**Kick-off: tracked firefighting robot with a remote-controlled water monitor**

Our customer builds fire vehicles for refineries, depots and tunnels. It wants a robot that goes where a crew can't stand, carried on its own trucks and fitted to each site's hoses and radio channels. We plan 60 a year.

**Water**
- 80 L/s with 10 bar at the monitor's foot. Site pumps can reach 12 bar.
- Two hoses with size 65 push-in couplings. It must still work when only one is fed.
- Aim from level to 75° up and 40° to each side, by remote control, and by hand if power fails.
- It must not tip or slide on level concrete at any aim.

**Driving**
- 1.2 m/s on the flat, dragging two filled hoses of 30 m each.
- Short slopes of 25° without hoses, and kerbs of 100 mm.
- One hour at full driving load.

**Size and mass**
- Through a door 1.0 m wide. At most 1.9 m long without hoses, and 1.5 m high in any pose.
- At most 700 kg, for the truck's tail lift.

**Electrics and surroundings**
- 48 V, to suit the customer's chargers. Drives and electrics are rated 3.3 kW together.
- IP65. It works in spray, soot and mud, with fire heating its front and sides while water runs.
- The operator needs a daylight and a thermal picture.
- One stop button on the robot halts every powered movement.
- Fuses and control electronics can be reached with the monitor in place. Tracks can be changed at the customer's depot.

**Our means**
We are a special-vehicle maker with sheet metal, welding, machining, gear cutting, painting and electrical assembly. Regular suppliers do castings, forgings, extrusions, mouldings in rubber and plastic, springs, heat treatment, plating and circuit boards.

---

**What the jet and the ground ask**

If all 10 bar becomes speed, the water leaves at 44.7 m/s, and 80 kg/s × 44.7 m/s = 3.6 kN of recoil. On a 25° slope, 550 kg pull back with 550 × 9.81 × sin 25° = 2.3 kN. Two filled hoses of 30 m weigh about 220 kg; at a friction of 0.6 they drag with 1.3 kN.

**Decisions**

1. **Two tracks around a narrow hull.** Wheels would need less upkeep, but tracks spread the load over mud and hoses. Tracks are 150 mm wide and 710 mm apart between centres, which leaves 426 mm inside the hull. Two 255 mm motors set across it need 510 mm before any reducer. So both lie lengthwise on right-angle reducers.

2. **Limit pressure instead of adding ballast.** The monitor's pivot is 856 mm up. A level jet at full pressure gives 3.6 × 0.856 = 3.1 kN m about the last road wheels. The weight holds about 5.4 kN × 0.48 m = 2.6 kN m, so the robot would tip. Ballast alone would have to hold the pumps' 12 bar, 3.7 kN m: even in the nose, 1.1 m ahead of those wheels, a margin of 1.3 takes about 205 kg, which makes 755 kg in all, over the limit. A relief valve under the main pipe therefore opens at 6 bar, 6.5 at full flow: 2.3 × 0.856 = 2.0 kN m. At 27° the jet's line passes only 0.47 m from those wheels, 1.7 kN m at 10 bar, and the tipping moment falls as the nozzle rises. From there up a solenoid raises the setting to 12 bar. Any loss of current drops it to 6.

3. **One welded waterway through the hull.** Stainless DN100 pipe, 114.3 × 3 mm, carries 80 L/s at 8.7 m/s; DN80 would run at about 15 m/s. Welded joints keep water seals away from the electrics. The relief valve hangs in a well that is open below. In the Y inlet a loose flap closes whichever mouth has no hose.

4. **A monitor that holds its aim.** It turns on two ball bearings 93.5 mm apart and tilts on a ball joint with two trunnions. Worm drives with a 4.8° lead lock themselves, so they need no brake, and a knob on each worm gives hand aim. A DN80 PN16 flange lets the customer exchange the monitor. A sliding sleeve changes jet to fog.

5. **Sprung road wheels.** Ten twin wheels trail on arms with about 47 mm of travel. Pivots run on hardened sleeves that can be renewed. The sprocket shaft has its own pair of taper roller bearings, so track pull stays off the reducer.

6. **Battery forward.** The 48 V, 120 Ah battery weighs 56 kg and sits 461 mm ahead of the middle, against the recoil.

7. **Water as heat protection.** Fan jets wet the deck from both sides and two mist jets wet the camera, all fed from the riser.

**Torque at each axis**

| Axis | Needs | Has |
|---|---|---|
| Sprocket, 25° slope | (2.3 + 0.3 kN rolling) / 2 × 0.124 m = 161 N m | 125 rated, 290 peak; reducer 450 |
| Slew | friction only, as the jet's line crosses the axis; to be measured | 78 rated, 98 peak |
| Elevation, level, 6.5 bar | 19 + 8.4 × 6.5 = 74 N m | 108 rated, 136 peak |
| Elevation, 27°, 12 bar | 17 + 8.4 × 12 = 118 N m | the same, so above rated |
| Fog sleeve | to be measured | 500 N |

**Making 60 a year**

- Hull: S235 plate, 5 to 12 mm, laser-cut, folded and welded. Bores in its sides locate the drives.
- Deck, panels and column: 2 and 3 mm sheet steel, laser-cut and folded. A tool for pressed panels has too few pieces to serve.
- Skirts: 3 mm aluminium 5052.
- Monitor body and Y inlet: sand-cast A356, each round one core, because a cutter can't reach their curved water passages. Outer faces get draft and the seats are milled.
- Wheels, nozzle and couplings: 6061-T6, turned.
- Worms: 42CrMo4, turned. Worm wheels: phosphor bronze, hobbed.
- Sprockets: 20 mm wear plate, laser-cut and screwed to hubs, so that only the plate is renewed.
- Tyres: moulded chloroprene, bonded to the wheels.

**Bought**

Tracks, dampers, motors with spring brakes, reducers, bearings, seals, battery, motor drives, radio, camera head, beacon, relief and spray valves, gearmotors and nozzle actuator.

**Cables and hoses**

- Cables leave the hull through M20 glands. The camera's cable rises inside its column.
- Monitor cables pass a split gland in the deck, then hang in a loop for slew and elevation.
- The stop button opens the track drives' contactor and the monitor's relay. Track brakes close and the relief valve falls to 6 bar.
- Spray hoses are 6 and 4 mm PA12.

**Assembly**

1. Weld the hull with its waterway; test and paint it.
2. Fit reducers with motors, then the bearing cartridges with their shafts.
3. Fit mounting plates, arms, dampers, rollers, idlers, sprockets and wheels.
4. Slide the idlers 55 mm back, hang the tracks, tension them and screw in the front skirt standoffs.
5. Fit relief valve, tray and wiring, then the battery; close the lids.
6. Fit inlet, bumper, deck, panels, column, camera and beacon.
7. Lower the bench-tested monitor onto its studs; add the skirts.

**Service**

A fuse lid lies under the spine and a service lid under the rear panel, one on each side of the column, which stays in place. For a track change, skirt and front standoff come off and the idler goes back.

**Check against the brief**

- 80 L/s at 10 bar: met by calculation within the robot from 27° up. The nozzle's 2,020 mm² ring needs 8 bar, the riser 10 and the couplings 11. **Missed through 30 m hoses**: at 40 L/s each loses about 0.018 × 30 / 0.065 × 0.73 = 6 bar, so pumps need 17 bar, not 12. With 12 bar it takes hoses of about 95 mm, whose drag of about 2.7 kN is above the tracks' rated pull of 2.0 kN. Is about 67 L/s enough instead? **Missed below 27°**, where 6.5 bar gives about 64 L/s. Curing that takes a third valve setting, of 10 bar, and ballast in the nose of (1.3 × 3.1 − 2.6) / 1.1 m = 1.3 kN, about 130 kg. Will the customer accept 64 L/s there, or a robot of about 680 kg, close to the limit on an estimated mass, that needs a friction of 0.54?
- 12 bar: the pipe sees 1.2 × 54 / 3 = 22 MPa. Castings and seals to be tested.
- One hose: provided for; flow to be tested.
- Site hoses and radio: couplings and aerials unscrew; the radio's channels have to be specified.
- Aim: range met, 0 to 85° and 45° each way. Torque isn't shown: raising the nozzle at 27° takes 101 N m at 10 bar and 118 at 12, of 108 rated. Its friction and the slew's must be measured, and a stronger gearmotor fitted if it overheats. The knobs must turn the gearmotors too, so aiming by hand under pressure is to be tested, with a crank for the 64 mm knob: raising at 6.5 bar takes 74 / (50 × 0.32) = 4.6 N m, 145 N at the knob's rim.
- Tipping: met on level ground, by calculation: at most 2.0 kN m, level at 6.5 bar or at 27° and 12 bar, against 2.6. On a slope the margin shrinks. There a tilt sensor must hold the valve at 6 bar and the nozzle at 27° or higher; the slope at which it cuts in has to be worked out from the centre of mass. Neither this sensor nor the camera relay below is in the model that follows, and both hold up its release.
- Sliding: needs a friction of about 0.46 at 27° and 10 bar, 0.52 at 12 bar; to be tested on wet concrete. With less grip it needs ballast, for which the limit of 700 kg leaves room down to a friction of about 0.43.
- Speed: 1.39 m/s at rated motor speed. Hose drag plus rolling is about 1.6 kN against 2.0 kN rated pull; to be tested.
- 25° slope: within peak torque, above rated; heating to be tested.
- Kerb: the hull's lowest point is 120 mm up. The swing arms beside the tracks reach down to 88 mm, but rise with their wheels. Climbing to be tested.
- One hour: met on nominal capacity, 120 Ah / 76 A = 1.6 h. Not shown for heat: up to 3.6 − 2.8 = 0.8 kW stays in the sealed hull, whose temperature has to be worked out.
- Width: met, 907 mm of 1,000 over the skirt screws.
- Length: met, 1,670 mm of 1,900.
- Height: met, 1,320 mm of 1,500 with the nozzle fully raised, 1,250 mm over the aerial.
- Mass: met at the estimated 550 kg of 700; to be weighed.
- 48 V, 3.3 kW: met as ratings, 2 × 1.5 + 0.3 kW. Battery draw at full load is about 3.6 kW.
- IP65 and fire heat: to be tested. No jet is aimed at nose, skirts or tracks; how hot they get must be calculated first.
- Pictures: met by the twin camera head.
- Stop button: met for tracks and monitor, whose five drives it cuts. Missed for the camera head, which keeps its supply through the radio and can still pan and tilt. The head must get a 24 V supply of its own, through a relay that the button opens, at the cost of the picture until it is reset.
- Access: met for fuses and board. Motors, motor drives, radio and converter need monitor, deck and rear lid off, the price of a narrow sealed hull. Drives and radio are control electronics too, so this part is missed: does the customer accept it, or should tray, column, lids and deck openings be laid out anew?
- Track change: met by calculation; idler travel frees 89 mm of track, and its horns need 59 to pass.

design.py (build123d, millimetres) builds the pieces and their assembly, and ends with product, the parts list, where each made piece names the folder of its shop programs. Its other words: bodies: what moves as one, the first standing still; joins: how the copies of a body hold; joints: a tree, each at 0 in the pose drawn; stops: copies that meet at the end of a range; loops: pins that close a linkage; couples: gears, screws, belts and cables; rolls: how it runs on the floor; springs: their two ends; order: each copy with the way it comes from, and how far; show: about six seconds of the product at work; along: threaded on before the wire is fixed; yearly: how many are made in a year; spec: the ratings, loads, sizes and flows of such a product; drives: what moves each axis; tools: tool points with their payload; harnesses: wires and cables with their ends, holds and runs, cut to length. Part 1 of 5:

FILE: design.py
"""Tracked firefighting robot with an electric water monitor. x points right, y forward, z up."""
import math

from build123d import *


SIDES = (1, -1)  # right, left
PLAY = 0.2  # end play of what turns; room round a piece that is welded into a hole
RUN, PRESS, TIGHT = 0.05, 0.01, 0.015  # what a slip fit takes off a shaft, a bearing seat (k5) adds to a shaft, and a bearing seat (N7) takes off a bore
COARSE = {3: 0.5, 4: 0.7, 5: 0.8, 6: 1, 8: 1.25, 10: 1.5, 12: 1.75, 16: 2, 20: 2.5}
FINE = 1.5
DRAFT = 0.02  # of sand castings
CLEAR = {3: 3.4, 4: 4.5, 5: 5.5, 6: 6.6, 8: 9, 10: 11, 12: 13.5, 16: 18, 20: 21}
CIRCLIP = {20: (19, 1.2), 30: (28.6, 1.5), 90: (86.5, 3)}  # DIN 471: groove diameter, ring thickness
HOSE_THREAD, HOSE_PITCH, HOSE_CORE, HOSE_RELIEF = 75.2, 2.309, 72.2, 71.5  # G2 1/2, ISO 228
SHORT_TAP, MOTOR_TAP, CASE_TAP, RING_TAP, POST_TAP, PLUG_TAP, END_TAP, TENSION_TAP = 8, 10, 12, 14, 16, 22, 26, 38  # depths of blind threads

# Hull: a welded, sealed box. The front lid, under the hatch, opens on the battery; the fuse lid, under the spine, on fuses and contactor; the service lid, under the rear panel,
# on the board. The column stands between these two on the rear lid, which comes off with monitor and deck for motors and drives. Wall thicknesses and lids
HULL_X, HULL_REAR, HULL_FRONT, FLOOR_Z, HULL_TOP = 223, -700, 690, 130, 460
TUB_T, SIDE_T, TOP_T, LID_T = 5, 10, 10, 10
GASKET_T, GASKET_GAP, GASKET_STOP_D = 6, 4, 12  # closed-cell foam, bonded to its lid with a steel spacer in each hole: 2 of squeeze take up the warp of the welded top
BONDED = {8: (14, 8.7, 1), 10: (16, 10.7, 1.5)}  # bonded sealing washers: outside, bore, thickness
LOCK_WASHER = {10: (16.6, 10.7, 2.5), 12: (19.5, 13, 2.5)}
GLAND_DEPTH = 2.4  # for an O-ring of 3
INNER_X, RIM_Z, LID_TOP, TOP_X = HULL_X - SIDE_T, HULL_TOP - TOP_T, HULL_TOP + GASKET_GAP + LID_T, 235
SERVICE_TOP = LID_TOP + GASKET_GAP + LID_T
HULL_LINE = [(HULL_REAR, RIM_Z), (HULL_REAR, 172), (-640, FLOOR_Z), (600, FLOOR_Z), (HULL_FRONT, 230), (HULL_FRONT, RIM_Z)]
LID_LAP = 28
REAR_BAY, FRONT_BAY = (-380, 560, 390, 6, 5), (450, 304, 390, 4, 5)  # middle, length, width, screws along a side and along an end
SERVICE_BAY, FUSE_BAY = (-487, 122, 190, 2, 3), (-185, 122, 140, 2, 2)
RAIL_W, RAIL_T, RAIL_L, TRAY_RAILS, BATTERY_RAILS = 40, 12, 400, (-570, -345), (360, 562)
RAIL_Z = FLOOR_Z + TUB_T + RAIL_T
TOW_X, TOW_Z = 130, 212
TOW_BOSS, BUMPER_BOSS = (45, 42, 20, 29), (20, 22, 8, 14)  # diameter, length, blind thread and its depth
THREAD_CAP_L, THREAD_CAP_BORE, THREAD_CAP_DEPTH = 9, 12, 6.2
BUTTON_Z, PANEL_UNIT_L, BUTTON_HOLE = 408, 30, 22.3  # IEC 60947-5-1 panel hole
CHARGE_X, KEY_X, START_X, STOP_X = 12, 58, 104, 152
BUMPER_X, BUMPER_Y, BUMPER_Z, BUMPER_H, BUMPER_T, BUMPER_EAR, WINDOW = 172, 732, 342, 136, 3, 36, (250, 50)
BUMPER_SCREWS = [(s * (BUMPER_X + 22), BUMPER_Z + dz) for s in SIDES for dz in (-42, 42)]
GLANDS = {"video": (-94, -50), "camera": (-26, -50), "data": (-60, -50), "beacon": (70, -50), "valve": (90, 0), "pressure": (-150, -45), "monitor": (-90, 5)}
RELIEF_AT, RELIEF_THREAD, DRAIN_Y, DRAIN_THREAD = (170, 225), 32, -460, 12  # a vent under the hatch lets battery gas out, a drain in the floor condensate
THIN_CABLE, NOZZLE_CABLE, MONITOR_CABLE, CLIP_REACH = 6, 5, 13, 15

# Running gear
TRACK_X, TRACK_W, TRACK_T, LUG_H, HORN_H, CORD_DEPTH, TRACK_PITCH = 355, 150, 20, 12, 25, 8, 60
END_Y, END_Z, END_R = 571, 285, 116  # the sprocket, behind
TRACK_TOP, IDLER_Y, IDLER_R = END_Z + END_R, 579, 108
IDLER_Z = TRACK_TOP - IDLER_R
WHEEL_R, RIM_D, WHEEL_W, TYRE_W, DISH_D, HUB_D, HUB_W = 85, 156, 108, 26, 142, 64, 82
WHEEL_HOLES, WHEEL_HOLE_D, WHEEL_HOLE_PCD = 6, 32, 102
WHEEL_PITCH, WHEEL_Z = 220, LUG_H + TRACK_T + WHEEL_R
WHEEL_YS = [WHEEL_PITCH * k for k in range(-2, 3)]
BRG_D, BRG_OD, BRG_W, BRG_SHOULDER, BRG_ABUTMENT = 25, 52, 15, 46, 32  # 6205
AXLE_WASHER, COLLAR_LIP = (BRG_ABUTMENT, 17, 5), 3
PLATE_T = 12
PLATE_X = HULL_X + PLATE_T
PLATE_LINE = [(-480, 145), (590, 145), (686, 240), (686, 385), (-480, 385)]
PLATE_SCREWS = [(-455, 200), (-335, 360), (-250, 200), (-30, 235), (-110, 360), (110, 360), (190, 235), (400, 360), (385, 215), (640, 216), (640, 370)]
PLATE_WINDOWS = [((-365, -285), (215, 260)), ((-145, -65), (215, 325)), ((75, 155), (215, 315)), ((315, 395), (245, 330))]  # y from and to, z from and to
ARM_RUN, ARM_RISE, ARM_T, ARM_RIM, ARM_X, ARM_DROOP, ARM_BUMP = 100, 60, 15, 14, 238, 4, 21
PIVOT_D, PIVOT_IN, JOURNAL_D, BUSH_OD, BUSH_L, BOSS_D, BOSS_L = 30, 238, 35, 42, 20, 54, 52  # the bushes run greased and sealed on a hard stainless sleeve, which can be renewed
PIVOT_SEAL_W, PIVOT_SEAL_IN, THRUST_D, THRUST_T = 4, 0.5, 50, 2
PIVOT_STUB, DAMPER_STUB, ROLLER_STUB, STANDOFF_STUB, WELD_ROOM = 35, 30, 25, 16, 4  # the ends that are welded into the mounting plate, from both sides
DAMPER_X, DAMPER_RUN, DAMPER_Z, SEAT_AT, LOWER_SEAT = 277, 48, 352, 28, 40
UPPER_EYE, LOWER_EYE = (20, 16, 29, 44, 13), (30, 22, 40.7, 56, 18)  # sealed stainless spherical bearings GE20 and GE30: bore, width and diameter of the ball, diameter and width of the eye
EYE_D = LOWER_EYE[0]
DAMPER_L = math.hypot(DAMPER_RUN, DAMPER_Z - WHEEL_Z)
SPRING_OD, SPRING_WIRE, SPRING_COILS, SPRING_FREE, SPRING_L = 44, 8, 13, 182, DAMPER_L - SEAT_AT - LOWER_SEAT  # 69 N/mm: a wheel bears 0.6 kN as drawn and 2.8 kN at its bump stop
ROLLER_YS, ROLLER_R, GUIDE_W, IDLER_HUB_D, IDLER_HOLE_D, IDLER_HOLE_PCD = (-250, 190), 60, 24, 90, 45, 148
ROLLER_Z = TRACK_TOP - ROLLER_R
SLIDE_T, SLIDE_BACK, SLIDE_HEEL, SLIDE_AHEAD, SLIDE_PRONG, SLIDE_H, LUG_Y, LUG_T, LUG_W = 20, 30, 14, 60, 92, 130, 664, 15, 50
SLACKEN, TAKE_UP = 55, 15  # the idler's way back and forward. Fully back it frees 89 of track; lifting the horns over it takes 59
SLIDE_SCREWS, SLIDE_WASHER = [(20, -48), (20, 48)], (25, 10.5, 4)

# Track drive
TEETH, SPROCKET_T, TOOTH_H, TOOTH_ROOT, TOOTH_TIP, SPROCKET_PCD = 13, 20, 18, 25, 12, 88
CARTRIDGE_D, CARTRIDGE_FLANGE, CARTRIDGE_FLANGE_T, CARTRIDGE_PCD, CARTRIDGE_SEAL, CARTRIDGE_IN, CARTRIDGE_OUT = 105, 154, 14, 128, 145, 218, 322
CUP_XS = (247, 287)  # two taper roller bearings 30209, back to back
TAPER_BORE = 45  # bore
TAPER_OD = 85  # outside diameter
TAPER_T = 20.75  # width in all, back to back
TAPER_B = 19  # width of the inner ring
TAPER_CW = 16  # width of the outer ring
TAPER_RI = 1.5  # inner ring: corner radius at the back, smallest
TAPER_RO = 1.5  # outer ring: corner radius at the back, smallest
TAPER_ROLLER = 9.4  # roller diameter, middle
TAPER_N = 19  # rollers
TAPER_ANGLE = 14.931  # outer raceway from the axis
TAPER_LEAN = 13.06  # roller axis from the shaft's axis
TAPER_APEX = -129.426  # height where the cones meet
TAPER_S = 143.826  # from there to the roller's middle
SHAFT_D, SHAFT_IN, SEAL_D, HUB_IN, HUB_OUT, HUB_FLANGE_T, END_PLATE_T = 40, 130, 60, 326, 386, 14, 6
DRIVE_KEY, DRIVE_KEY_XS = (12, 8, 50, 5), (165, 357)  # DIN 6885: width, height, length, depth in the shaft
REDUCER_W, REDUCER_H, REDUCER_NOSE, MOTOR_SQ, MOTOR_L, MOTOR_PCD, RATIO = 130, 150, 95, 130, 255, 145, 28
MOTOR_X, REDUCER_PILOT = INNER_X - REDUCER_W / 2, 4
REDUCER_SCREWS = [(y, z) for y in (-62, 62) for z in (-62, 62)]  # hold the reducer on its pilot before the shaft slides in

# Skirts
SKIRT_X, SKIRT_T, SKIRT_TOP, SKIRT_CREASE, SKIRT_TUCK = 450, 3, 388, 255, 0.2
BRIM_X, BRIM_Z = 440, 397
SKIRT_FACE = [(-570, SKIRT_TOP), (-632, 374, 60), (-664, 312, 70), (-644, SKIRT_CREASE), (642, SKIRT_CREASE), (676, 322, 70), (648, 376, 50), (595, SKIRT_TOP)]
SKIRT_HEM = [(-644, SKIRT_CREASE), (-600, 212, 90), (306, 221), (490, 192), (578, 192, 60), (642, SKIRT_CREASE)]
STANDOFFS, FRONT_STANDOFF, STANDOFF_HEX = [(-432, 344), (-310, 284), (-40, 335), (292, 278)], (425, 278), 22  # the front one unscrews, to let the idler back
SKIRT_SCREWS = [*STANDOFFS, FRONT_STANDOFF]

# Deck
SKIN, SEAM = 2, 0.3
EDGE_BREAK = 0.3  # chamfer on the cut edges that a hand meets on skirts, panels and hull plates, dressed at the bench; small pieces are tumbled
DECK_Z, DECK_X, EDGE_X, EDGE_Z, DECK_REAR, DECK_FRONT = 508, 275, 387, 480, -675, 686
COWL_LEAN, NAME_PLATE, PLINTH_RAMP = 12, (110, 42, 1), 20
TAIL_Y, TAIL_X, CORNER_Y, CHEEK_Y, LIP_REAR_Z, LIP_FRONT_Z = -733, 253, -698, 610, 460, 441
NOSE_Y, NOSE_LEAN, NOSE_X, NOSE_TOP, CHIN_Z, CHIN_X = 738, 0.35, 335, 538, 415, (180, 265)
PANEL_X, PANEL_REAR, PANEL_FRONT, SPINE_Z, SPINE_X, SPINE_SPREAD = 262, -641, -247, 544, 135, 17
PLINTH_Z, PLINTH_X, PLINTH_REAR, PLINTH_SHOULDER, PLINTH_FRONT, PLINTH_NOSE_X, PLINTH_SPREAD = 556, 114, -40, 165, 240, 58, 23
PLINTH_GLAND = 32  # M32 x 1.5: with the split gland out, the monitor's angled plugs pass one by one
HATCH_REAR, HATCH_FRONT, HATCH_RISE, VALLEY, RIDGE_ENDS = 178, 683, 37, 362, (296, 520)
HATCH_SCREWS = [(s * 150, y) for s in SIDES for y in (285, 565)]
HANDLE_Y, HANDLE_SPAN, HATCH_POST_D = 425, 110, 16
VENT_X, VENT_Y, VENT_PITCH, VENTS, VENT, VENT_SLANT = 215, -588, 21, 8, (68, 9), 14
PANEL_POSTS, SPINE_POSTS = ([(s * x, y) for s in SIDES] for x, y in ((110, -540), (80, -200)))
HAND_HOLE = ((147, 250), (56, 124))  # under each side panel, for spray valve and pressure sensor
PANEL_SCREWS = [(s * 176, y) for s in SIDES for y in (-625, -263)]
DECK_POSTS = [(s * x, y) for s in SIDES for x, y in ((200, 40), (200, 140), (90, 652))]
LID_POSTS, BEARER_YS = [(s * 90, -622) for s in SIDES], (-540, -120, 540)
CLINCH_HOLE = 8.7
AERIAL_X, AERIAL_Y, JET_Y, JET_Z, JET_HOLE = 253, -657, 20, 463, 12.5

# Camera column, beacon and handset
COLUMN_Y, COLUMN_W, COLUMN_L, COLUMN_TOP, COLUMN_T, CAP_H, CAP_LAP = -336, 188, 136, 890, 3, 28, 7
FOOT_T, FOOT_L, FOOT_H, COLUMN_SCREW_Z, COLUMN_SCREW_YS = 5, 116, 40, 26, (-46, -24, 24, 46)
FOOT_X, FOOT_YS, FOOT_TOE, FOOT_SLOT = 64, (-40, 40), 46, 4  # two angles on posts, slotted so that each is set to the column as it is welded
COLUMN_GAP = 3.5  # the rear panel is cut out round the column and its screws, and lifts off while that stands
CAMERA_SCREWS = [(x, y) for x in (-61, 61) for y in (-52, 52)]
MAST_JETS, MAST_JET_THREAD, MAST_JET_TAIL = [(s * 81, -s * 54) for s in SIDES], 8, 20  # on two corners of the cap; they keep the camera wet
CAMERA_BASE_H, TILT_Z, PAN, TILT, POD = 50, 1065, -38, 8, (94, 168, 110)
BEACON_Y, BEACON_PCD, HANDSET_Y, CABLE_HOLE = -535, 146, -115, 32

# Waterway
PIPE_D, PIPE_WALL, PIPE_Z, ELBOW_R = 114.3, 3, 310, 102  # DN100
PAD_D, PAD_T, PAD_PCD, Y_FLANGE_T, Y_BORE = 152, 16, 133, 12, 96
PAD_ANGLES, PAD_SOCKET, PAD_SEAL, Y_THROAT, Y_THREAD_L, Y_SPOT_FACE = (60, 120, 240, 300), 8, 100, 68, 25, 15
Y_SPLAY, Y_MOUTH_X, Y_MOUTH_L, Y_BRANCH_D, Y_WALL, COUPLING_L = 18, 58, 112, 90, 7, 99
Y_ROWS = [(Y_FLANGE_T, 118, 112), (28, 146, 110), (46, 172, 107), (64, 182, 104), (84, 170, 92), (98, 110, 50)]  # distance from the flange face, width, height
MOUTH_SEAL, MOUTH_SEAT, MOUTH_BORED = (76.3, 6.5), 40, 54  # counterbore for the O-ring; depths of the clapper's seat and of the bore in front of it
MOUTH_LEAD = (78.2, 2.5)  # a cone of 21 degrees, wider than the O-ring, leads it in
CLAPPER_D, CLAPPER_T, KNUCKLE_W, CLAPPER_BORE, CLAPPER_HOLE, CLAPPER_BOSS = 64, 12, 30, 6.2, 6.5, 50  # one flap swings onto the mouth that isn't fed
SPLAY_SIN, SPLAY_COS = math.sin(math.radians(Y_SPLAY)), math.cos(math.radians(Y_SPLAY))
CLAPPER_AT = Y_MOUTH_L + (Y_MOUTH_X * SPLAY_SIN - MOUTH_SEAT - CLAPPER_T / 2) / SPLAY_COS
CLAPPER_ARM, CLAPPER_SWING = Y_MOUTH_X * SPLAY_COS - (Y_MOUTH_L - CLAPPER_AT) * SPLAY_SIN, 90 - Y_SPLAY
CLAPPER_BORE_L, DRIP_AT, DRIP_BOSS = CLAPPER_BOSS + KNUCKLE_W, 36, 59
Y_BOSS_D, BOSS_SPOT_FACE = 22, 24  # seats of the clapper plug's sealing washer and of the drip valve
ADAPTER_L, ADAPTER_COLLAR, NIPPLE_AT, NIPPLE_THREAD, NIPPLE_CORE, RELEASE_L, RELEASE_STROKE, SPANNER_HOLE = 42, 84, 22, 65, 63.4, 34, 6, (8, 6, 12)
MONITOR_Y, FLANGE_Z, FLANGE_D, FLANGE_PCD, FLANGE_T, BASE_T = 105, PLINTH_Z - 4, 200, 160, 22, 20  # DN80 PN16
FLANGE_BORE, FLANGE_STUD_L = 82.5, 60
RISER_TOP, RIB_T, SPRAY_Z, SPRAY_SOCKET_D = FLANGE_Z - FLANGE_T + 4, 6, 482, 20
# The relief valve hangs under the pipe in a well that is welded into the floor and open below
WELL_Y, WELL_D, WELL_Z, WELL_ROOF_T, WELL_GLAND = -90, 220, 236, 10, (84, 0)
BRANCH_D, BRANCH_BORE, BRANCH_Z = 84, 66, WELL_Z + 5
VALVE_D, VALVE_L, VALVE_FLANGE_T, VALVE_PCD, PILOT_Y, PILOT_L = 112, 102, 14, 146, 80, 56

# Monitor
SPIGOT_D, SPIGOT_BORE, SPIGOT_NECK, SPIGOT_TOP, SPIGOT_SEAL_Z, DUST_SEAL_Z = 90, 74, 104, 757, 749, 619
SLEW_BRG_OD, SLEW_BRG_W, SLEW_BRG_Z = 140, 24, 628  # 6018, in the drum
NECK_BRG_D, NECK_BRG_OD, NECK_BRG_W, NECK_BRG_Z = 85, 110, 13, 727  # 61817, in the body, right under the water seal
GALLERY_D, GALLERY_H, WEEP_D = 101, 4, 3  # between them: what the seal lets by runs out of the weep hole
SWIVEL_D, SWIVEL_BORE, GROOVE_W = NECK_BRG_D - PLAY, NECK_BRG_D + PLAY, 4
DRUM_D, DRUM_BAND, DRUM_Z, DRUM_TOP, DRUM_SCREW_Z, DRUM_SINK, PILOT_SEAL_Z = 175, (179, 650), 606, 674, 661, 19, 669.5
DRUM_SOCKET, DRUM_SCREW_L = 150, 30  # takes the foot of the body, whose wall gives each screw 14 of thread
STOP_T, STOP_RS, STOP_DEPTH, STOP_TAIL = 8, (57, 79), 7, 116  # the slew stop, and its groove under the drum
BODY_Z, BODY_D, CHAMBER_D, BODY_NECK, GALLERY_Z = SLEW_BRG_Z + SLEW_BRG_W, 136, 122, 758, NECK_BRG_Z + NECK_BRG_W
MODULE, WORM_D, WORM_LEAD, HELIX, BACKLASH, SLEW_TEETH, LIFT_TEETH, GEAR_W = 2, 24, 6.3, 4.8, 0.2, 56, 50, 16
THROAT_W = 8  # the wheels' teeth wrap round their worms and touch them along a line as long as this: 390 MPa at work, 470 at the lift motor's rated torque
SLEW_CENTRES, LIFT_CENTRES, WORM_Z = 68.2, 62.2, 712
WORM_HALF, WORM_BACK, WORM_FACE, WORM_WALL, WORM_TAIL, WORM_RELIEF, KNOB_AT, KNOB_PIN_AT = 16, 38, 58, 8, 104, 25, 84, 94
WORM_BRG = (15, 32, 9)  # 7002, face to face
WORM_SEAL = (12, 22, 6)  # DIN 3760, on the tail. It goes in last: through its bore a tube backs the bearing's inner ring while the worm is pressed in
WORM_CHAMFER = 4.5  # takes both ends of the thread down to the neck, so that it runs out blunt
WORM_BOSS_D, MOTOR_PAD = 50, (54, 70)
MOTOR_FACE, MOTOR_FACE_R = ((-28, 40), (-50, 37)), 10  # the cut that faces the slew motor's pad ends above the foot
GEARMOTOR_SCREWS = [(x, y) for x in (-15, 15) for y in (-28, 28)]
PIVOT_AHEAD, PIVOT_Z, ELEVATION, ELEVATION_MAX, SLEW_MAX, SLEW_STOP = 90, 856, 31, 85, 45, 47
BALL_R, OUTLET_D, WATER_D, OUTLET_END = 68, 76, 64, 198  # the barrel meets the ball without a blend, to clear the ring at both ends of the range
BALL_MOUTH, MOUTH_ROUND, DIFFUSER = 60, 2, (15, 55)  # at either stop the mouth's rounded edge stays 5 short of the seal's line
OUTLET_FLAT, OUTLET_TIE_Z = 36.5, 120
RING_D, RING_HALF, RING_FLAT, RING_PCD, BOWL_D, BOWL_T, BOWL_BORE, BALL_SEAL_D, BALL_SEAL_CORD, BALL_SEAL_SEAT = 180, 17, 85, 154, 168, 20, 131, 140, 5, 6.2
BOWL_PILOT, BOWL_PILOT_H = 145, 2.7  # centres the ring, and carries the seal's seat up toward the ball's equator
PILOT_RELIEF = 0.3  # over the pilot, so that the ring bears on the screwed face alone
RING_LIP, RING_LAND, LIP_Z = 134, 0.8, BOWL_PILOT_H + PILOT_RELIEF - RING_HALF  # backs the ball's seal, 0.3 off the ball
WIPER_D, WIPER_CORD, WIPER_Z = 132, 4, 14  # keeps grit off that seal
TRUNNION_D, TRUNNION_IN, TRUNNION_BUSH, RING_SINK = 20, 40, 23, (11, 6)
CROSS_PIN_X, CROSS_PIN_D, CROSS_PIN_L = 52, 8, 70  # spring pins, which give to holes 0.2 out of line; their ends stand out for a puller
PIN_FACE, PIN_DEPTH, PIN_NOTCH_X, PIN_NOTCH_W, PIN_NOTCH_R = 36, 60, 46.5, 15, 3  # the drill starts on the flat end of a notch
CASE_D, CASE_T, CASE_FLOOR, CASE_POCKET, CASE_BLOCK, COVER_T, COVER_PCD = 126, 44, 10, 108, 68, 3, 117
COVER_GASKET_T, COVER_GAP = 1, 0.8
CASE_SCREWS = [(x, y) for x in (-9, 9) for y in (-21, 21)]
CASE_PINS, CASE_PIN_D, CASE_PIN_L = [(0, y) for _, y in CASE_SCREWS[:2]], 6, 20  # pass the case's torque to the ring
LIFT_HUB = (CASE_FLOOR + PLAY, 40)
LIFT_OVERRUN, LIFT_STOP_R, LIFT_STOP_D, LIFT_STOP_L, STOP_SLOT_W, STOP_SLOT_DEPTH = 0.5, 37, 10, 24, 10.6, 6  # a pin in the wheel runs in a slot in the case's floor
STOP_SLOT_HALF = ELEVATION_MAX / 2 + LIFT_OVERRUN - math.degrees((STOP_SLOT_W - LIFT_STOP_D) / 2 / LIFT_STOP_R)
SLEW_KEY, LIFT_KEY = (6, 6, 32, 3.5), (6, 6, 28, 3.5)
GAUGE_BACK, GAUGE_OUT, GAUGE_DEPTH, CLIP_Z, CLIP_R, CLIP_LEAN = 90, 82, 32, 797, 63, 18
NOZZLE_AT, NOZZLE_FLAT, BARREL_D, BARREL_AT, BARREL_END, BARREL_SEAL = 176, 48, 90, 300, 410, 388
SPIDER_D, SPIDER_T, SPIDER_LEG, SPIDER_HUB, SPIDER_HOLE, NOZZLE_LOCK_Z = 70, 25, 3, 17, 10.5, 189
SPIDER_AT, NOZZLE_SHOULDER, NOZZLE_SEAL_Z = 212, 200, 205  # the outlet's nose passes through an O-ring in the nozzle and holds the spider
STEM_END, BAFFLE_L = 403, 20  # leaves a ring of 2020 mm2 round the baffle. 80 L/s take 8 bar there, 10 in the riser and 11 at the couplings
STROKE, SLEEVE_BAND, SLEEVE_RIBS, SLEEVE_HEAD, TIP, FLUTES, FOG_TEETH = 25, (104, 355), (118, 415), 138, 460, 12, 24
FLUTE_D, FLUTE_DEPTH, FLUTE_END, FOG_SLOT, FOG_DEPTH = 16, 3, 407, 6, 8
ACTUATOR_SCREWS, ROD_SCREW_Z, ROD_LUG = [(-12, 250), (12, 285)], 340, 6.5

# Electrics
TRAY_Z, TRAY_T, TRAY_W, TRAY_YS, TRAY_POST_X = 376, 6, 380, (-600, -112), 70
BATTERY, BATTERY_SCREW_X, BATTERY_HANDLE, GUIDE_PIN = (330, 276, 280), 175, (110, 130, 34), (12, 25)
UNITS = {  # on the tray: width, length, height, places
    "Motor drive": (90, 176, 40, [(143, -234), (-143, -234)]),
    "Minus bar": (124, 20, 24, [(0, -128)]),
    "Fuse block": (76, 36, 40, [(-15, -170)]),
    "Contactor": (56, 70, 40, [(0, -227)]),
    "Converter": (70, 90, 36, [(150, -525)]),
    "Radio": (70, 90, 36, [(-150, -535)]),
}
STUDS = {"Motor drive": [(0, 70), (0, -70)], "Minus bar": [(36, 0), (-36, 0), (0, 0)], "Fuse block": [(-22, 0), (15, 0)], "Contactor": [(14, -10), (-14, -10), (0, 22)]}  # M8
STUD_L, BUSBAR_T, TIE_H = 13, 3, 6
BOARD, BOARD_Y, BOARD_LIFT = (160, 110, 1.6), SERVICE_BAY[0], 10
BOARD_HOLES = [(x, y) for x in (-74, 0, 74) for y in (-49, 49)]
CAN_BUS = ["CANH", "CANL"]
SOCKETS = {  # on the control board: place, and the net of each pin
    "J1": (56, -36, ["+24V", "+24V", "GND", "GND"]),
    "J2": (24, -38, ["+24V_A", "STOP", "+24V_A", "ENABLE", "START", "GND", None, None]),
    "J3": (26, 38, ["+24V_A", "GND", *CAN_BUS, "ENABLE", None]),
    "J4": (-26, 38, ["+24V_A", "GND", *CAN_BUS, "ENABLE", None]),
    "J5": (0, 36, ["STOP", "COIL"]),
    "J6": (-54, 38, ["SLEW_A", "SLEW_B", "LIFT_A", "LIFT_B", "FOG_A", "FOG_B", "+5V_S", "GND", "SLEW_ANGLE", "+5V_S", "GND", "LIFT_ANGLE", "+24V_SENSOR", "PRESSURE"]),
    "J7": (54, 38, ["+24V_BEACON", "BEACON", "+24V_SPRAY", "SPRAY", "+24V_LAMP", "LAMP", "GND", "RANGE", "+24V_RELIEF", "RELIEF"]),
    "J8": (-56, -38, ["+24V_B", "GND", *CAN_BUS]),
}

UP = (Align.CENTER, Align.CENTER, Align.MIN)
DOWN = (Align.CENTER, Align.CENTER, Align.MAX)
CUT = Mode.SUBTRACT


# Half sections of turned pieces: (diameter, z) or (diameter, z, chamfer), from the lower end up the outside and back down the bore

def stud_down(d, pitch, shoulder, length):
    """A thread below a shoulder, with its relief."""
    root, relief = d - 1.5 * pitch, shoulder - 2 * pitch
    return [(0, shoulder - length), (d, shoulder - length, 0.75 * pitch), (d, relief), (root, relief), (root, shoulder)]


def stud_up(d, pitch, shoulder, length):
    return [(p[0], 2 * shoulder - p[1], *p[2:]) for p in reversed(stud_down(d, pitch, shoulder, length))]


def groove(d, root, start, end):
    return [(d, start), (root, start), (root, end), (d, end)]


def seal_groove(d, root, z):
    return groove(d, root, z - GROOVE_W / 2, z + GROOVE_W / 2)


def clip_groove(d, start, under=0.0):
    return groove(d - under, CIRCLIP[d][0], start, start + CIRCLIP[d][1] + 0.1)


def twin_rims(d, hub_d, edge):
    """A wheel that runs on the track's lands, outside its horns, with a seat for a 6205 at each end of its hub."""
    half, seat, dish = HUB_W / 2, BRG_OD - TIGHT, d - RIM_D + DISH_D
    return [(dish, -half), (dish, -WHEEL_W / 2, 2), (d, -WHEEL_W / 2, edge), *groove(d, hub_d, TYRE_W - WHEEL_W / 2, WHEEL_W / 2 - TYRE_W), (d, WHEEL_W / 2, edge),
            (dish, WHEEL_W / 2, 2), (dish, half), (seat, half, 0.5), *groove(seat, BRG_SHOULDER, half - BRG_W, BRG_W - half), (seat, -half, 0.5)]


def axle_end(start):
    """The slip seat for such a wheel's bearings, and the thread for the nut that clamps their inner rings and the spacer between them."""
    return [(BRG_D - PRESS, start), (BRG_D - PRESS, WHEEL_OUT - 1, 1), *stud_up(16, 2, WHEEL_OUT - 1, 28)]


def weld_stub(d, shoulder):
    return [(0, HULL_X + WELD_ROOM), (d, HULL_X + WELD_ROOM, 1), (d, PLATE_X), (shoulder, PLATE_X)]


def clipped_end(d, start, end, under):
    """A journal with a circlip behind it, at the end of a pin."""
    return [(d - under, start), *clip_groove(d, end, under), (d - under, end + 5, 1), (0, end + 5)]


def corners(across_flats):
    return across_flats / math.cos(math.radians(30))


def post_section(height):
    return [*stud_down(POST_STUD, COARSE[POST_STUD], 0, POST_STUD_L), (corners(POST_HEX), 0, 1), (corners(POST_HEX), height, 1), (0, height)]


def boss_section(d, length):
    return [(0, -length), (d, -length, 1), (d, 0, 0.5), (0, 0)]


(PIN_IN, PIN_OUT), (EYE_IN, EYE_OUT) = ((DAMPER_X - eye[1] / 2, DAMPER_X + eye[1] / 2) for eye in (UPPER_EYE, LOWER_EYE))
WHEEL_IN, WHEEL_OUT, SPACER_L = TRACK_X - HUB_W / 2, TRACK_X + HUB_W / 2, HUB_W - 2 * BRG_W
WHEEL_SECTION, IDLER_SECTION, ROLLER_SECTION = twin_rims(RIM_D, HUB_D, 0.5), twin_rims(2 * IDLER_R, IDLER_HUB_D, 2), twin_rims(2 * ROLLER_R, HUB_D, 2)
AXLE_SECTION = [(0, ARM_X), (EYE_D, ARM_X, 1), (EYE_D, ARM_X + ARM_T), (38, ARM_X + ARM_T), (38, EYE_IN, 0.5), (EYE_D - RUN, EYE_IN),
                (EYE_D - RUN, WHEEL_IN - COLLAR_LIP - 1, 0.3), *axle_end(WHEEL_IN - COLLAR_LIP - 1)]  # the nut clamps the eye's ball too, through the collar
COLLAR_SECTION = [(EYE_D + RUN, EYE_OUT, 0.5), (36, EYE_OUT, 0.5), (36, WHEEL_IN, 2), (BRG_D + PLAY, WHEEL_IN), (BRG_D + PLAY, WHEEL_IN - COLLAR_LIP, 0.4), (EYE_D + RUN, WHEEL_IN - COLLAR_LIP)]
SPACER_SECTION = [(BRG_D + PLAY, 0, 0.5), (BRG_ABUTMENT, 0), (BRG_ABUTMENT, SPACER_L), (BRG_D + PLAY, SPACER_L, 0.5)]
IDLER_AXLE_SECTION = [(0, PLATE_X + 4), (30, PLATE_X + 4, 1), (30, PLATE_X + SLIDE_T), (40, PLATE_X + SLIDE_T), (40, WHEEL_IN - 12),
                      (BRG_ABUTMENT, WHEEL_IN - 2), (BRG_ABUTMENT, WHEEL_IN), *axle_end(WHEEL_IN)]
BOSS_X, PIVOT_OUT, STANDOFF_END = PIVOT_IN + THRUST_T + PLAY / 2, PIVOT_IN + BOSS_L + 2 * THRUST_T + PLAY, SKIRT_X - SKIRT_T
BOSS_SECTION = [(BUSH_OD, 0, 0.5), (BOSS_D, 0, 0.5), (BOSS_D, BOSS_L, 0.5), (BUSH_OD, BOSS_L, 0.5)]
PIVOT_SECTION = [*weld_stub(PIVOT_STUB, 48), (48, PIVOT_IN, 0.5), *clipped_end(PIVOT_D, PIVOT_IN, PIVOT_OUT, RUN)]
PIVOT_SLEEVE_SECTION = [(PIVOT_D, 0, 0.5), (JOURNAL_D - RUN, 0, 0.5), (JOURNAL_D - RUN, BOSS_L + PLAY, 0.5), (PIVOT_D, BOSS_L + PLAY, 0.5)]
DAMPER_PIN_SECTION = [*weld_stub(DAMPER_STUB, 36), (36, PIN_IN - 8), (26, PIN_IN - 3), (26, PIN_IN), (UPPER_EYE[0] - RUN, PIN_IN), (UPPER_EYE[0] - RUN, PIN_OUT - 1, 1), (0, PIN_OUT - 1)]
ROLLER_STUB_SECTION = [*weld_stub(ROLLER_STUB, BRG_ABUTMENT), (BRG_ABUTMENT, WHEEL_IN, 0.3), *axle_end(WHEEL_IN)]
STANDOFF_SECTION = [*weld_stub(STANDOFF_STUB, 20), (20, STANDOFF_END, 1), (0, STANDOFF_END)]
FRONT_STANDOFF_SECTION = [*stud_down(STANDOFF_STUB, FINE, PLATE_X, PLATE_T - 0.5), (corners(STANDOFF_HEX), PLATE_X, 1), (corners(STANDOFF_HEX), STANDOFF_END, 1), (0, STANDOFF_END)]
THREAD_CAP_SECTION = [(THREAD_CAP_BORE, 0), (20, 0), (20, THREAD_CAP_L, 1), (0, THREAD_CAP_L), (0, THREAD_CAP_DEPTH), (THREAD_CAP_BORE, 4)]
POST_HEX, POST_STUD, POST_STUD_L, BONDED_T = 17, 8, 11, BONDED[8][2]
POSTS = {  # height, female thread
    "Deck post": (DECK_Z - SKIN - HULL_TOP - BONDED_T, 8),
    "Lid post": (DECK_Z - SKIN - LID_TOP - BONDED_T, 8),
    "Column post": (SPINE_Z - LID_TOP - BONDED_T, 8),
    "Panel post": (SPINE_Z - SKIN - SERVICE_TOP - BONDED_T, 6),
    "Tray post": (TRAY_Z - TRAY_T - RAIL_Z, 6),
}
CUP_SEAT = TAPER_OD - 2 * TIGHT
CARTRIDGE_SECTION = [(CUP_SEAT, CARTRIDGE_IN, 1), (CARTRIDGE_D - PLAY, CARTRIDGE_IN, 1), (CARTRIDGE_D - PLAY, HULL_X), (CARTRIDGE_SEAL, HULL_X), (CARTRIDGE_SEAL, HULL_X + GLAND_DEPTH),
                     (CARTRIDGE_FLANGE, HULL_X + GLAND_DEPTH, 0.5), (CARTRIDGE_FLANGE, HULL_X + CARTRIDGE_FLANGE_T, 1), (CARTRIDGE_D, HULL_X + CARTRIDGE_FLANGE_T),
                     (CARTRIDGE_D, CARTRIDGE_OUT, 2), (CUP_SEAT, CARTRIDGE_OUT, 1), *groove(CUP_SEAT, 76, CUP_XS[1], CUP_XS[0])]
NUT_X = CUP_XS[0] - TAPER_T
TAPER_SEAT, REDUCER_SEAT = TAPER_BORE + 2 * PRESS, SHAFT_D - RUN
SHAFT_SECTION = [(0, SHAFT_IN), (REDUCER_SEAT, SHAFT_IN, 1), (REDUCER_SEAT, NUT_X - 12), (TAPER_SEAT, NUT_X - 12, 1), *groove(TAPER_SEAT, TAPER_BORE - 2.3, NUT_X, NUT_X + 3),
                 (TAPER_SEAT, CUP_XS[1] + TAPER_T), (SEAL_D, CUP_XS[1] + TAPER_T, 1), (SEAL_D, HUB_IN, 1.5), (SHAFT_D - RUN, HUB_IN), (SHAFT_D - RUN, HUB_OUT - 1, 1), (0, HUB_OUT - 1)]
SPROCKET_X = TRACK_X - SPROCKET_T / 2
HUB_SECTION = [(SHAFT_D, HUB_IN, 1), (HUB_D, HUB_IN, 0.5), (HUB_D, SPROCKET_X - HUB_FLANGE_T), (110, SPROCKET_X - HUB_FLANGE_T, 1), (110, SPROCKET_X, 0.5), (HUB_D - RUN, SPROCKET_X),
               (HUB_D - RUN, HUB_OUT, 1), (SHAFT_D, HUB_OUT, 0.5)]
PAD_SECTION = [(PIPE_D + PLAY, 0, 3), (PAD_D, 0, 0.5), (PAD_D, PAD_T, 0.5), (PAD_SEAL + 6, PAD_T), (PAD_SEAL + 6, PAD_T - GLAND_DEPTH), (Y_BORE, PAD_T - GLAND_DEPTH),
               (Y_BORE, PAD_SOCKET), (PIPE_D + PLAY, PAD_SOCKET)]
RISER_FLANGE_SECTION = [(PIPE_D + PLAY, 0, 0.5), (FLANGE_D, 0, 1), (FLANGE_D, FLANGE_T, 0.5), (PAD_SEAL + 6, FLANGE_T), (PAD_SEAL + 6, FLANGE_T - GLAND_DEPTH),
                        (FLANGE_BORE, FLANGE_T - GLAND_DEPTH, 0.5), (FLANGE_BORE, 13), (PIPE_D - 2 * PIPE_WALL, 4), (PIPE_D + PLAY, 4)]
PILOT_D, SPIGOT_FOOT, SPIGOT_WELD_D = FLANGE_BORE - 0.5, FLANGE_Z - 6, 94
BASE_SECTION = [(SPIGOT_WELD_D + PLAY, 0), (FLANGE_D, 0, 0.5), (FLANGE_D, BASE_T, 1), (SPIGOT_WELD_D + PLAY, BASE_T, 1)]
WHEEL_TOP, SPIGOT_SEAT, SPIGOT_SLIP, DRUM_BORE, BODY_PILOT = WORM_Z + GEAR_W / 2, SPIGOT_D - 2 * PRESS, SPIGOT_D - 2 * RUN, SLEW_BRG_OD - 2 * TIGHT, DRUM_SOCKET - PLAY
NECK_SEAT, NECK_BORE, SWIVEL_GROOVE, PILOT_GROOVE = NECK_BRG_D - 2 * PRESS, NECK_BRG_OD - 2 * TIGHT, SWIVEL_D + 2 * GLAND_DEPTH, DRUM_SOCKET - 2 * GLAND_DEPTH
SPIGOT_SECTION = [(SPIGOT_BORE, SPIGOT_FOOT, 2.5), (PILOT_D, SPIGOT_FOOT, 0.5), (PILOT_D, FLANGE_Z), (SPIGOT_WELD_D, FLANGE_Z, 1), (SPIGOT_WELD_D, FLANGE_Z + BASE_T),
                  (SPIGOT_NECK, FLANGE_Z + BASE_T), *seal_groove(SPIGOT_NECK, SPIGOT_NECK - 4.4, DUST_SEAL_Z), (SPIGOT_NECK, SLEW_BRG_Z, 0.5), (SPIGOT_SEAT, SLEW_BRG_Z),
                  (SPIGOT_SEAT, BODY_Z), (SPIGOT_SLIP, BODY_Z + 4), *clip_groove(SPIGOT_D, WHEEL_TOP, 2 * RUN), (SPIGOT_SLIP, NECK_BRG_Z - 0.5, 0.5), (NECK_SEAT, NECK_BRG_Z - 0.5),
                  (NECK_SEAT, GALLERY_Z), (SWIVEL_D, GALLERY_Z + 2), (SWIVEL_D, SPIGOT_TOP - 4), (SWIVEL_D - 2.2, SPIGOT_TOP), (SPIGOT_BORE, SPIGOT_TOP, 2)]
DRUM_SECTION = [(SPIGOT_NECK + 0.6, DRUM_Z, 1.5), (DRUM_D, DRUM_Z, 4), (DRUM_D, DRUM_BAND[1] - 2), DRUM_BAND, (DRUM_BAND[0], DRUM_TOP, 2.5), (DRUM_SOCKET + 1.6, DRUM_TOP), (DRUM_SOCKET, DRUM_TOP - 2),
                (DRUM_SOCKET, BODY_Z - 0.5), (DRUM_BORE, BODY_Z - 0.5, 0.8), (DRUM_BORE, SLEW_BRG_Z), (130, SLEW_BRG_Z), (130, SLEW_BRG_Z - 2), (SPIGOT_NECK + 0.6, SLEW_BRG_Z - 2)]
WORM_ROOT, WORM_TIP, WORM_END, TANG = WORM_D - 2.5 * MODULE, WORM_D + 2 * MODULE, WORM_FACE + 9, 5
WORM_SEAT, WORM_TAIL_SEAT, WORM_NECK = WORM_BRG[0] + PRESS, WORM_BRG[1] - TIGHT, WORM_ROOT - 0.4
WORM_FRONT, WORM_CREST = WORM_FACE - WORM_BRG[2] - PLAY / 2, WORM_HALF - WORM_CHAMFER
WORM_SECTION = [(0, -WORM_TAIL), (12 - RUN, -WORM_TAIL, 0.5), (12 - RUN, -WORM_BACK + 0.5), (WORM_SEAT, -WORM_BACK + 0.5, 0.5), (WORM_SEAT, WORM_BRG[2] - WORM_BACK),
                (WORM_NECK, WORM_BRG[2] - WORM_BACK), (WORM_NECK, -WORM_HALF), (WORM_TIP, -WORM_CREST), (WORM_TIP, WORM_CREST), (WORM_NECK, WORM_HALF), (WORM_NECK, WORM_FRONT),
                (WORM_SEAT, WORM_FRONT), (WORM_SEAT, WORM_END, 0.5), (0, WORM_END)]


def pitch_d(teeth):
    return MODULE * teeth / math.cos(math.radians(HELIX))


THROAT = (THROAT_W / 2) ** 2 / WORM_TIP
SLEW_TIP, LIFT_TIP = (pitch_d(n) + 2 * (MODULE + THROAT) for n in (SLEW_TEETH, LIFT_TEETH))
SLEW_WHEEL_SECTION = [(SPIGOT_D, BODY_Z - WORM_Z, 0.5), (102, BODY_Z - WORM_Z, 0.5), (102, -GEAR_W / 2), (SLEW_TIP, -GEAR_W / 2), (SLEW_TIP, GEAR_W / 2), (SPIGOT_D, GEAR_W / 2)]
LIFT_WHEEL_SECTION = [(TRUNNION_D, LIFT_HUB[0] - CASE_T / 2, 0.5), (33, LIFT_HUB[0] - CASE_T / 2, 0.5), *groove(33, LIFT_TIP, -GEAR_W / 2, GEAR_W / 2),
                      (33, LIFT_HUB[1] - CASE_T / 2, 0.5), (TRUNNION_D, LIFT_HUB[1] - CASE_T / 2)]
TRUNNION_SECTION = [(0, TRUNNION_IN), (TRUNNION_D - 0.03, TRUNNION_IN, 1), (TRUNNION_D - 0.03, RING_FLAT + PLAY), (30, RING_FLAT + PLAY), (30, RING_FLAT + 4, 1.5), (0, RING_FLAT + 4)]
DRIVE_TRUNNION_SECTION = [(0, TRUNNION_IN), (TRUNNION_D - 0.03, TRUNNION_IN, 1), *clip_groove(TRUNNION_D, RING_FLAT + LIFT_HUB[1], 0.03),
                          (TRUNNION_D - 0.03, RING_FLAT + CASE_T - 0.5, 0.5), (0, RING_FLAT + CASE_T - 0.5)]
RING_SECTION = [(BOWL_PILOT + 2 * RUN, -RING_HALF, 0.3), (RING_D, -RING_HALF, 3), (RING_D, RING_HALF, 5), (2 * BALL_R + 1, RING_HALF, 0.3),
                *groove(2 * BALL_R + 1, WIPER_D + 2 * WIPER_CORD, WIPER_Z + WIPER_CORD / 2, WIPER_Z - WIPER_CORD / 2), (2 * BALL_R + 1, -6),
                (RING_LIP, LIP_Z + RING_LAND), (RING_LIP, LIP_Z), (BOWL_PILOT + 2 * RUN, LIP_Z)]
MOUTH_Z, BALL_NECK = -math.sqrt((BALL_R - MOUTH_ROUND) ** 2 - (BALL_MOUTH / 2 + MOUTH_ROUND) ** 2), math.sqrt(BALL_R ** 2 - OUTLET_D ** 2 / 4)
OUTLET_NOSE = [(SPIDER_D - PLAY, OUTLET_END), (SPIDER_D - PLAY, SPIDER_AT - 2.5), (SPIDER_D - 1.8, SPIDER_AT)]
OUTLET_BORE = [(WATER_D, SPIDER_AT), (WATER_D, DIFFUSER[1]), (BALL_MOUTH, DIFFUSER[0])]
OUTLET_SECTION = [(BALL_MOUTH + 2 * MOUTH_ROUND, MOUTH_Z - MOUTH_ROUND), (OUTLET_D, BALL_NECK), (OUTLET_D, NOZZLE_AT - 4), (HOSE_RELIEF, NOZZLE_AT - 4), (HOSE_RELIEF, NOZZLE_AT + 1),
                  (HOSE_THREAD, NOZZLE_AT + 1), (HOSE_THREAD, OUTLET_END, 1.5), *OUTLET_NOSE, *OUTLET_BORE, (BALL_MOUTH, MOUTH_Z)]
NOZZLE_SECTION = [(HOSE_THREAD, NOZZLE_AT), (110, NOZZLE_AT, 9), (110, 236, 2), (104, 236), (104, BARREL_AT, 1), (BARREL_D - 0.15, BARREL_AT),
                  *groove(BARREL_D - 0.15, BARREL_D - 5, BARREL_SEAL - 2, BARREL_SEAL + 2), (BARREL_D - 0.15, BARREL_END, 1), (80, BARREL_END), (WATER_D, BARREL_END - 15),
                  (WATER_D, SPIDER_AT + SPIDER_T), (SPIDER_D, SPIDER_AT + SPIDER_T), *seal_groove(SPIDER_D, SPIDER_D - PLAY + 2 * GLAND_DEPTH, NOZZLE_SEAL_Z)[::-1],
                  (SPIDER_D, NOZZLE_SHOULDER, 0.5), (77, NOZZLE_SHOULDER), (77, NOZZLE_SHOULDER - 6), (HOSE_THREAD, NOZZLE_SHOULDER - 6)]
SLEEVE_AT = BARREL_AT + STROKE
SLEEVE_SECTION = [(BARREL_D, SLEEVE_AT, 1), (SLEEVE_BAND[0], SLEEVE_AT, 1), SLEEVE_BAND, (SLEEVE_RIBS[0], SLEEVE_BAND[1], 4), SLEEVE_RIBS, (SLEEVE_HEAD, SLEEVE_RIBS[1], 7),
                  (SLEEVE_HEAD, TIP, 3), (116, TIP), (116, TIP - FOG_DEPTH - 1), (BARREL_D, TIP - 20)]
STEM_HEX = 13
STEM_SECTION = [*stud_down(10, 1.5, SPIDER_AT + SPIDER_T, SPIDER_T + 14), (corners(STEM_HEX), SPIDER_AT + SPIDER_T, 0.5), (corners(STEM_HEX), STEM_END, 0.5), *stud_up(10, 1.5, STEM_END, BAFFLE_L + 14)]
BAFFLE_SECTION = [(10, STEM_END), (20, STEM_END), (64, STEM_END + 11), (64, STEM_END + BAFFLE_L, 1), (10, STEM_END + BAFFLE_L)]
MOUTH_SECTION = [(MOUTH_LEAD[0], 0), (MOUTH_SEAL[0], -MOUTH_LEAD[1]), (MOUTH_SEAL[0], -MOUTH_SEAL[1])]
ADAPTER_SECTION = [(58, -MOUTH_SEAT, 0.5), (68, -MOUTH_SEAT, 0.5), (68, -Y_THREAD_L + 1), (HOSE_THREAD, -Y_THREAD_L + 1, 1.5), (HOSE_THREAD, -MOUTH_SEAL[1]), (HOSE_RELIEF, -MOUTH_SEAL[1]),
                   (HOSE_RELIEF, -MOUTH_LEAD[1]), (MOUTH_SEAL[0] - PLAY, -MOUTH_LEAD[1]), (MOUTH_SEAL[0] - PLAY, 0),
                   (ADAPTER_COLLAR, 0, 0.5), (ADAPTER_COLLAR, 36, 1), (73, 36), (73, ADAPTER_L), (NIPPLE_THREAD, ADAPTER_L),
                   *groove(NIPPLE_THREAD, NIPPLE_THREAD + 0.5, NIPPLE_AT + 3.1, NIPPLE_AT + 0.1)[:3], (NIPPLE_CORE, NIPPLE_AT + 0.1), (NIPPLE_CORE, NIPPLE_AT), (58, NIPPLE_AT)]
CLAW_AT = ADAPTER_L + RELEASE_L + RELEASE_STROKE

COUPLING_SECTION = [(58, NIPPLE_AT), (NIPPLE_THREAD, NIPPLE_AT, 1), *groove(NIPPLE_THREAD, NIPPLE_THREAD - 2, ADAPTER_L - 5, ADAPTER_L - 2), (NIPPLE_THREAD, ADAPTER_L + 0.5), (66, ADAPTER_L + 1.5),
                    (66, CLAW_AT), (71, CLAW_AT), (71, COUPLING_L, 2), (58, COUPLING_L, 1)]  # push-in (Machino) male hose coupling, size 65
RELEASE_SECTION = [(66 + PLAY, 0, 0.5), (88, 0, 0.5), (88, 5, 0.5), (73, 5), (73, RELEASE_L, 1.5), (66 + PLAY, RELEASE_L)]  # pushed toward the hose, it lifts the claws out of the neck


# Features that many pieces share

def chamfered(section):
    """The (radius, z) corners of a half section, with its chamfers worked in."""
    points, out = [Vector(p[0] / 2, p[1]) for p in section], []
    for k, (p, given) in enumerate(zip(points, section)):
        near = (points[k - 1], points[(k + 1) % len(points)])
        out += [p + (q - p).normalized() * given[2] for q in near] if len(given) > 2 else [p]
    return [(p.X, p.Y) for p in out]


def outline(points, radius=0, plane=Plane.XY):
    """A closed sketch through points, with round corners."""
    turning = sum(a[0] * b[1] - a[1] * b[0] for a, b in zip(points, [*points[1:], points[0]]))
    with BuildSketch(plane) as sketch:
        Polygon(*(points if turning > 0 else points[::-1]), align=None)
        if radius:
            fillet(sketch.vertices(), radius)
    return sketch.sketch


def turn(section, mode=Mode.ADD):
    """Revolves a half section about z."""
    revolve(outline(chamfered(section), plane=Plane.XZ), Axis.Z, mode=mode)


def facing(origin, way):
    return Plane(origin=origin, z_dir=way).location


def rod(d, length, *places, mode=Mode.ADD):
    """Cylinders that rise from each place."""
    with Locations(*(places or [(0, 0, 0)])):
        Cylinder(d / 2, length, align=UP, mode=mode)


def sink(d, depth, *places):
    """Holes that go down from each place."""
    with Locations(*places):
        Cylinder(d / 2, depth, align=DOWN, mode=CUT)


def pilot_depth(d, depth):
    return depth + 2 * COARSE[d]


def tap(d, depth, *places):
    """Blind threads that go down from each place, with the tap drill's hole under them."""
    sink(d, depth, *places)
    sink(round(d - COARSE[d], 1), pilot_depth(d, depth), *places)


def block(xs, ys, zs, radius=0, along=Axis.Z, mode=Mode.ADD):
    """A box between limits, with the edges along one axis rounded."""
    box = Solid.make_box(*(abs(b - a) for a, b in (xs, ys, zs)), Plane((min(xs), min(ys), min(zs))))
    add(box.fillet(radius, box.edges().filter_by(along) if along else box.edges()) if radius else box, mode=mode)


def about(size):
    return -size / 2, size / 2


def circle_of(pcd, count, start=0):
    return [polar(pcd / 2, start + k * 360 / count) for k in range(count)]


def polar(r, degrees):
    return r * math.cos(math.radians(degrees)), r * math.sin(math.radians(degrees))


def level(points, z):
    return [(x, y, z) for x, y in points]


def key_seat(key, d, z, side=1):
    """A closed seat for a parallel key in the +x or -x side of a shaft."""
    width, _, length, depth = key
    with BuildSketch(Plane.YZ.offset(side * (d / 2 - depth))) as slot:
        with Locations((0, z)):
            SlotOverall(length, width, rotation=90)
    extrude(slot.sketch, side * (depth + 1), mode=CUT)


def keyway_to(key, d):
    return d / 2 + key[1] - key[3] + 0.3


def keyway(key, d, zs, side=1):
    block((0, side * keyway_to(key, d)), about(key[0]), zs, mode=CUT)


def normal_of(points):
    return sum((a.cross(b) for a, b in zip(points, points[1:] + points[:1])), Vector()).normalized()


def folded(facets, t, outside, beside=(), seam=SEAM, edge=0):
    """Sheet of thickness t, bent at an inner radius of t. facets are the polygons of its outer side; a fourth number rounds a corner.
    Each is bent off the first earlier one that shares an edge with it; other shared edges, and those shared with beside, are welded seams.
    edge is the chamfer on the cut edges; with 0 they are as the laser leaves them."""
    rings = [[Vector(p[:3]) for p in f] for f in (*facets, *beside)]
    edges = lambda k: list(zip(rings[k], rings[k][1:] + rings[k][:1]))
    same = lambda e, f: (e[0] - f[0]).length + (e[1] - f[1]).length < 1e-6
    if normal_of(rings[0]).dot(Vector(outside)) < 0:
        rings[0].reverse()
    parent = {}
    for k in range(1, len(rings)):
        parent[k], flip = next((j, same(e, f)) for j in range(k) for e in edges(j) for f in edges(k) if same(e, f) or same(e, f[::-1]))
        if flip:
            rings[k].reverse()
    normals, solids, hinges = [normal_of(r) for r in rings], [], {}
    for k, facet in enumerate(facets):
        n, lines = normals[k], []
        for a, b in edges(k):
            along = (b - a).normalized()
            inward, back, hinge = n.cross(along), 0, None
            for j in (j for j in range(len(rings)) if j != k and any(same((b, a), e) for e in edges(j))):
                convex, half = normals[j].dot(inward) < 0, math.tan(math.radians(n.get_angle(normals[j])) / 2)
                if j < len(facets) and (parent.get(j) == k or parent.get(k) == j):
                    back, hinge = (2 * t if convex else t) * half, (j, convex)
                else:
                    back = seam + convex * t * half
            lines.append((a + inward * back, along, inward, hinge))
        points = [p + u * ((q - p).dot(w) / u.dot(w)) for (p, u, _, _), (q, _, w, _) in zip(lines[-1:] + lines, lines)]
        for i, line in enumerate(lines):
            if line[3]:
                hinges[k, line[3][0]] = (points[i], points[(i + 1) % len(points)], line[3][1])
        face = Face(Wire.make_polygon(points))
        for corner in (p for p in facet if len(p) > 3):
            face = face.fillet_2d(corner[3], [face.vertices().sort_by_distance(corner[:3])[0]])
        plate = Solid.extrude(face, n * -t)
        on_bend = lambda e: any(hinge and abs((e @ 0.5 - p).dot(inward)) < 1e-4 for p, _, inward, hinge in lines)
        rim = [e for e in plate.edges() if abs((e % 0.5).dot(n)) < 0.5 and not on_bend(e)]
        solids.append(plate.chamfer(edge, None, rim) if edge and rim else plate)
    for k in range(1, len(facets)):
        (a, b, convex), (d, c, _) = hinges[parent[k], k], hinges[k, parent[k]]
        along, way = (b - a).normalized(), 1 if convex else -1
        relief = lambda *ends: t / 2 * any(sum((p - q).length < 1e-6 for hinge in hinges.values() for q in hinge[:2]) > 1 for p in ends)  # where two bends meet
        start, end = max(0, (c - a).dot(along)) + relief(a, c), min((b - a).length, (d - a).dot(along)) - relief(b, d)
        rays = [v.normalized() * way for v in (normals[parent[k]], normals[parent[k]] + normals[k], normals[k])]
        centre = a + along * start - rays[0] * (2 * t if convex else t)
        arcs = [Edge.make_three_point_arc(*(centre + v * r for v in rays)) for r in (t, 2 * t)]
        ends = [Edge.make_line(centre + v * t, centre + v * 2 * t) for v in rays[::2]]
        solids.append(Solid.extrude(Face(Wire(arcs + ends)), along * (end - start)))
    return solids[0].fuse(*solids[1:], tol=1e-4).clean()


def break_edges(builder, edge, plane=Plane.XY, select=Select.LAST):
    """Chamfers both rims of the last cut in a sheet that lies along plane."""
    if edge:
        chamfer(builder.edges(select).filter_by(plane), edge)


def flipped(points):
    return [(-p[0], *p[1:]) for p in points]


def both(*facets):
    return [f for facet in facets for f in (facet, flipped(facet))]


def across(points):
    """A symmetric outline from its right half."""
    return [*points, *flipped([p for p in reversed(points) if p[0]])]


def tooth_ring(teeth):
    """The right-hand, throated teeth of a worm wheel about z = 0, with a tooth on +x."""
    r = pitch_d(teeth) / 2
    pressure = math.atan(math.tan(math.radians(20)) / math.cos(math.radians(HELIX)))
    involute = lambda a: math.tan(a) - a
    half = lambda at, out: math.degrees(math.pi / 2 / teeth + (out * math.tan(pressure) - BACKLASH / 2) / r + involute(pressure) - involute(math.acos(r * math.cos(pressure) / at)))
    stations, sections = (-GEAR_W / 2, -THROAT_W / 2, 0, THROAT_W / 2, GEAR_W / 2), []
    for z in stations:
        out = min(z ** 2 / WORM_TIP, THROAT)
        radii, twist = [r + out + k * MODULE for k in (-1.25, 0, 1)], math.degrees(z * math.tan(math.radians(HELIX)) / r)
        flanks = [[(*polar(at, k * 360 / teeth + twist + s * half(at, out)), z) for at in radii[::-s]] for k in range(teeth) for s in (-1, 1)]
        sections.append(Wire([e for f, g in zip(flanks, flanks[1:] + flanks[:1]) for e in (Edge.make_three_point_arc(*f), Edge.make_line(f[2], g[0]))]))
    walls = [face for band in (sections[:2], sections[1:4], sections[3:]) for face in Solid.make_loft(band).faces().sort_by(SortBy.AREA)[:-2]]
    return Solid(Shell([Face(sections[0]), *walls, Face(sections[-1])]))


def gabled(d, low, eaves):
    """A disc whose top rises to a ridge along y: draft for a pattern that is drawn along x."""
    with BuildPart() as disc:
        extrude(outline(across([(d, low - d), (d, eaves - DRAFT * d / 2), (0, eaves + DRAFT * d / 2)]), plane=Plane.XZ), d, both=True)
        rod(d, d + eaves - low, (0, 0, low), mode=Mode.INTERSECT)
    return disc.part


def mirrored(part):
    with BuildPart() as piece:
        add(part)
        mirror(about=Plane.YZ, mode=Mode.REPLACE)
    return piece.part


def make_turned(section):
    with BuildPart() as piece:
        turn(section)
    return piece.part


def make_from_hexagon(section, across_flats):
    with BuildPart() as piece:
        with BuildSketch(Plane.XY.offset(section[0][1])):
            RegularPolygon(across_flats / 2 - 0.01, 6, major_radius=False)
        extrude(amount=section[-1][1] - section[0][1])
        turn(section, Mode.INTERSECT)
    return piece.part


def make_ring(outer, bore, height):
    with BuildPart() as ring:
        rod(outer, height)
        rod(bore, height, mode=CUT)
    return ring.part


# Places

def outward(side, x, y, z):
    """z points out of that side of the robot, x forward."""
    return Plane((side * x, y, z), x_dir=(0, 1, 0), z_dir=(side, 0, 0)).location


def upright(side, x, thickness, y=0, z=0):
    """For a plate drawn in (y, z) that serves both sides; x is its inner face."""
    return outward(1, x if side > 0 else -x - thickness, y, z)


def on_rear(x, z, out=0):
    return Plane((x, HULL_REAR - out, z), x_dir=(1, 0, 0), z_dir=(0, -1, 0)).location


def on_front(x, z, out=0):
    return Plane((x, HULL_FRONT + out, z), x_dir=(-1, 0, 0), z_dir=(0, 1, 0)).location
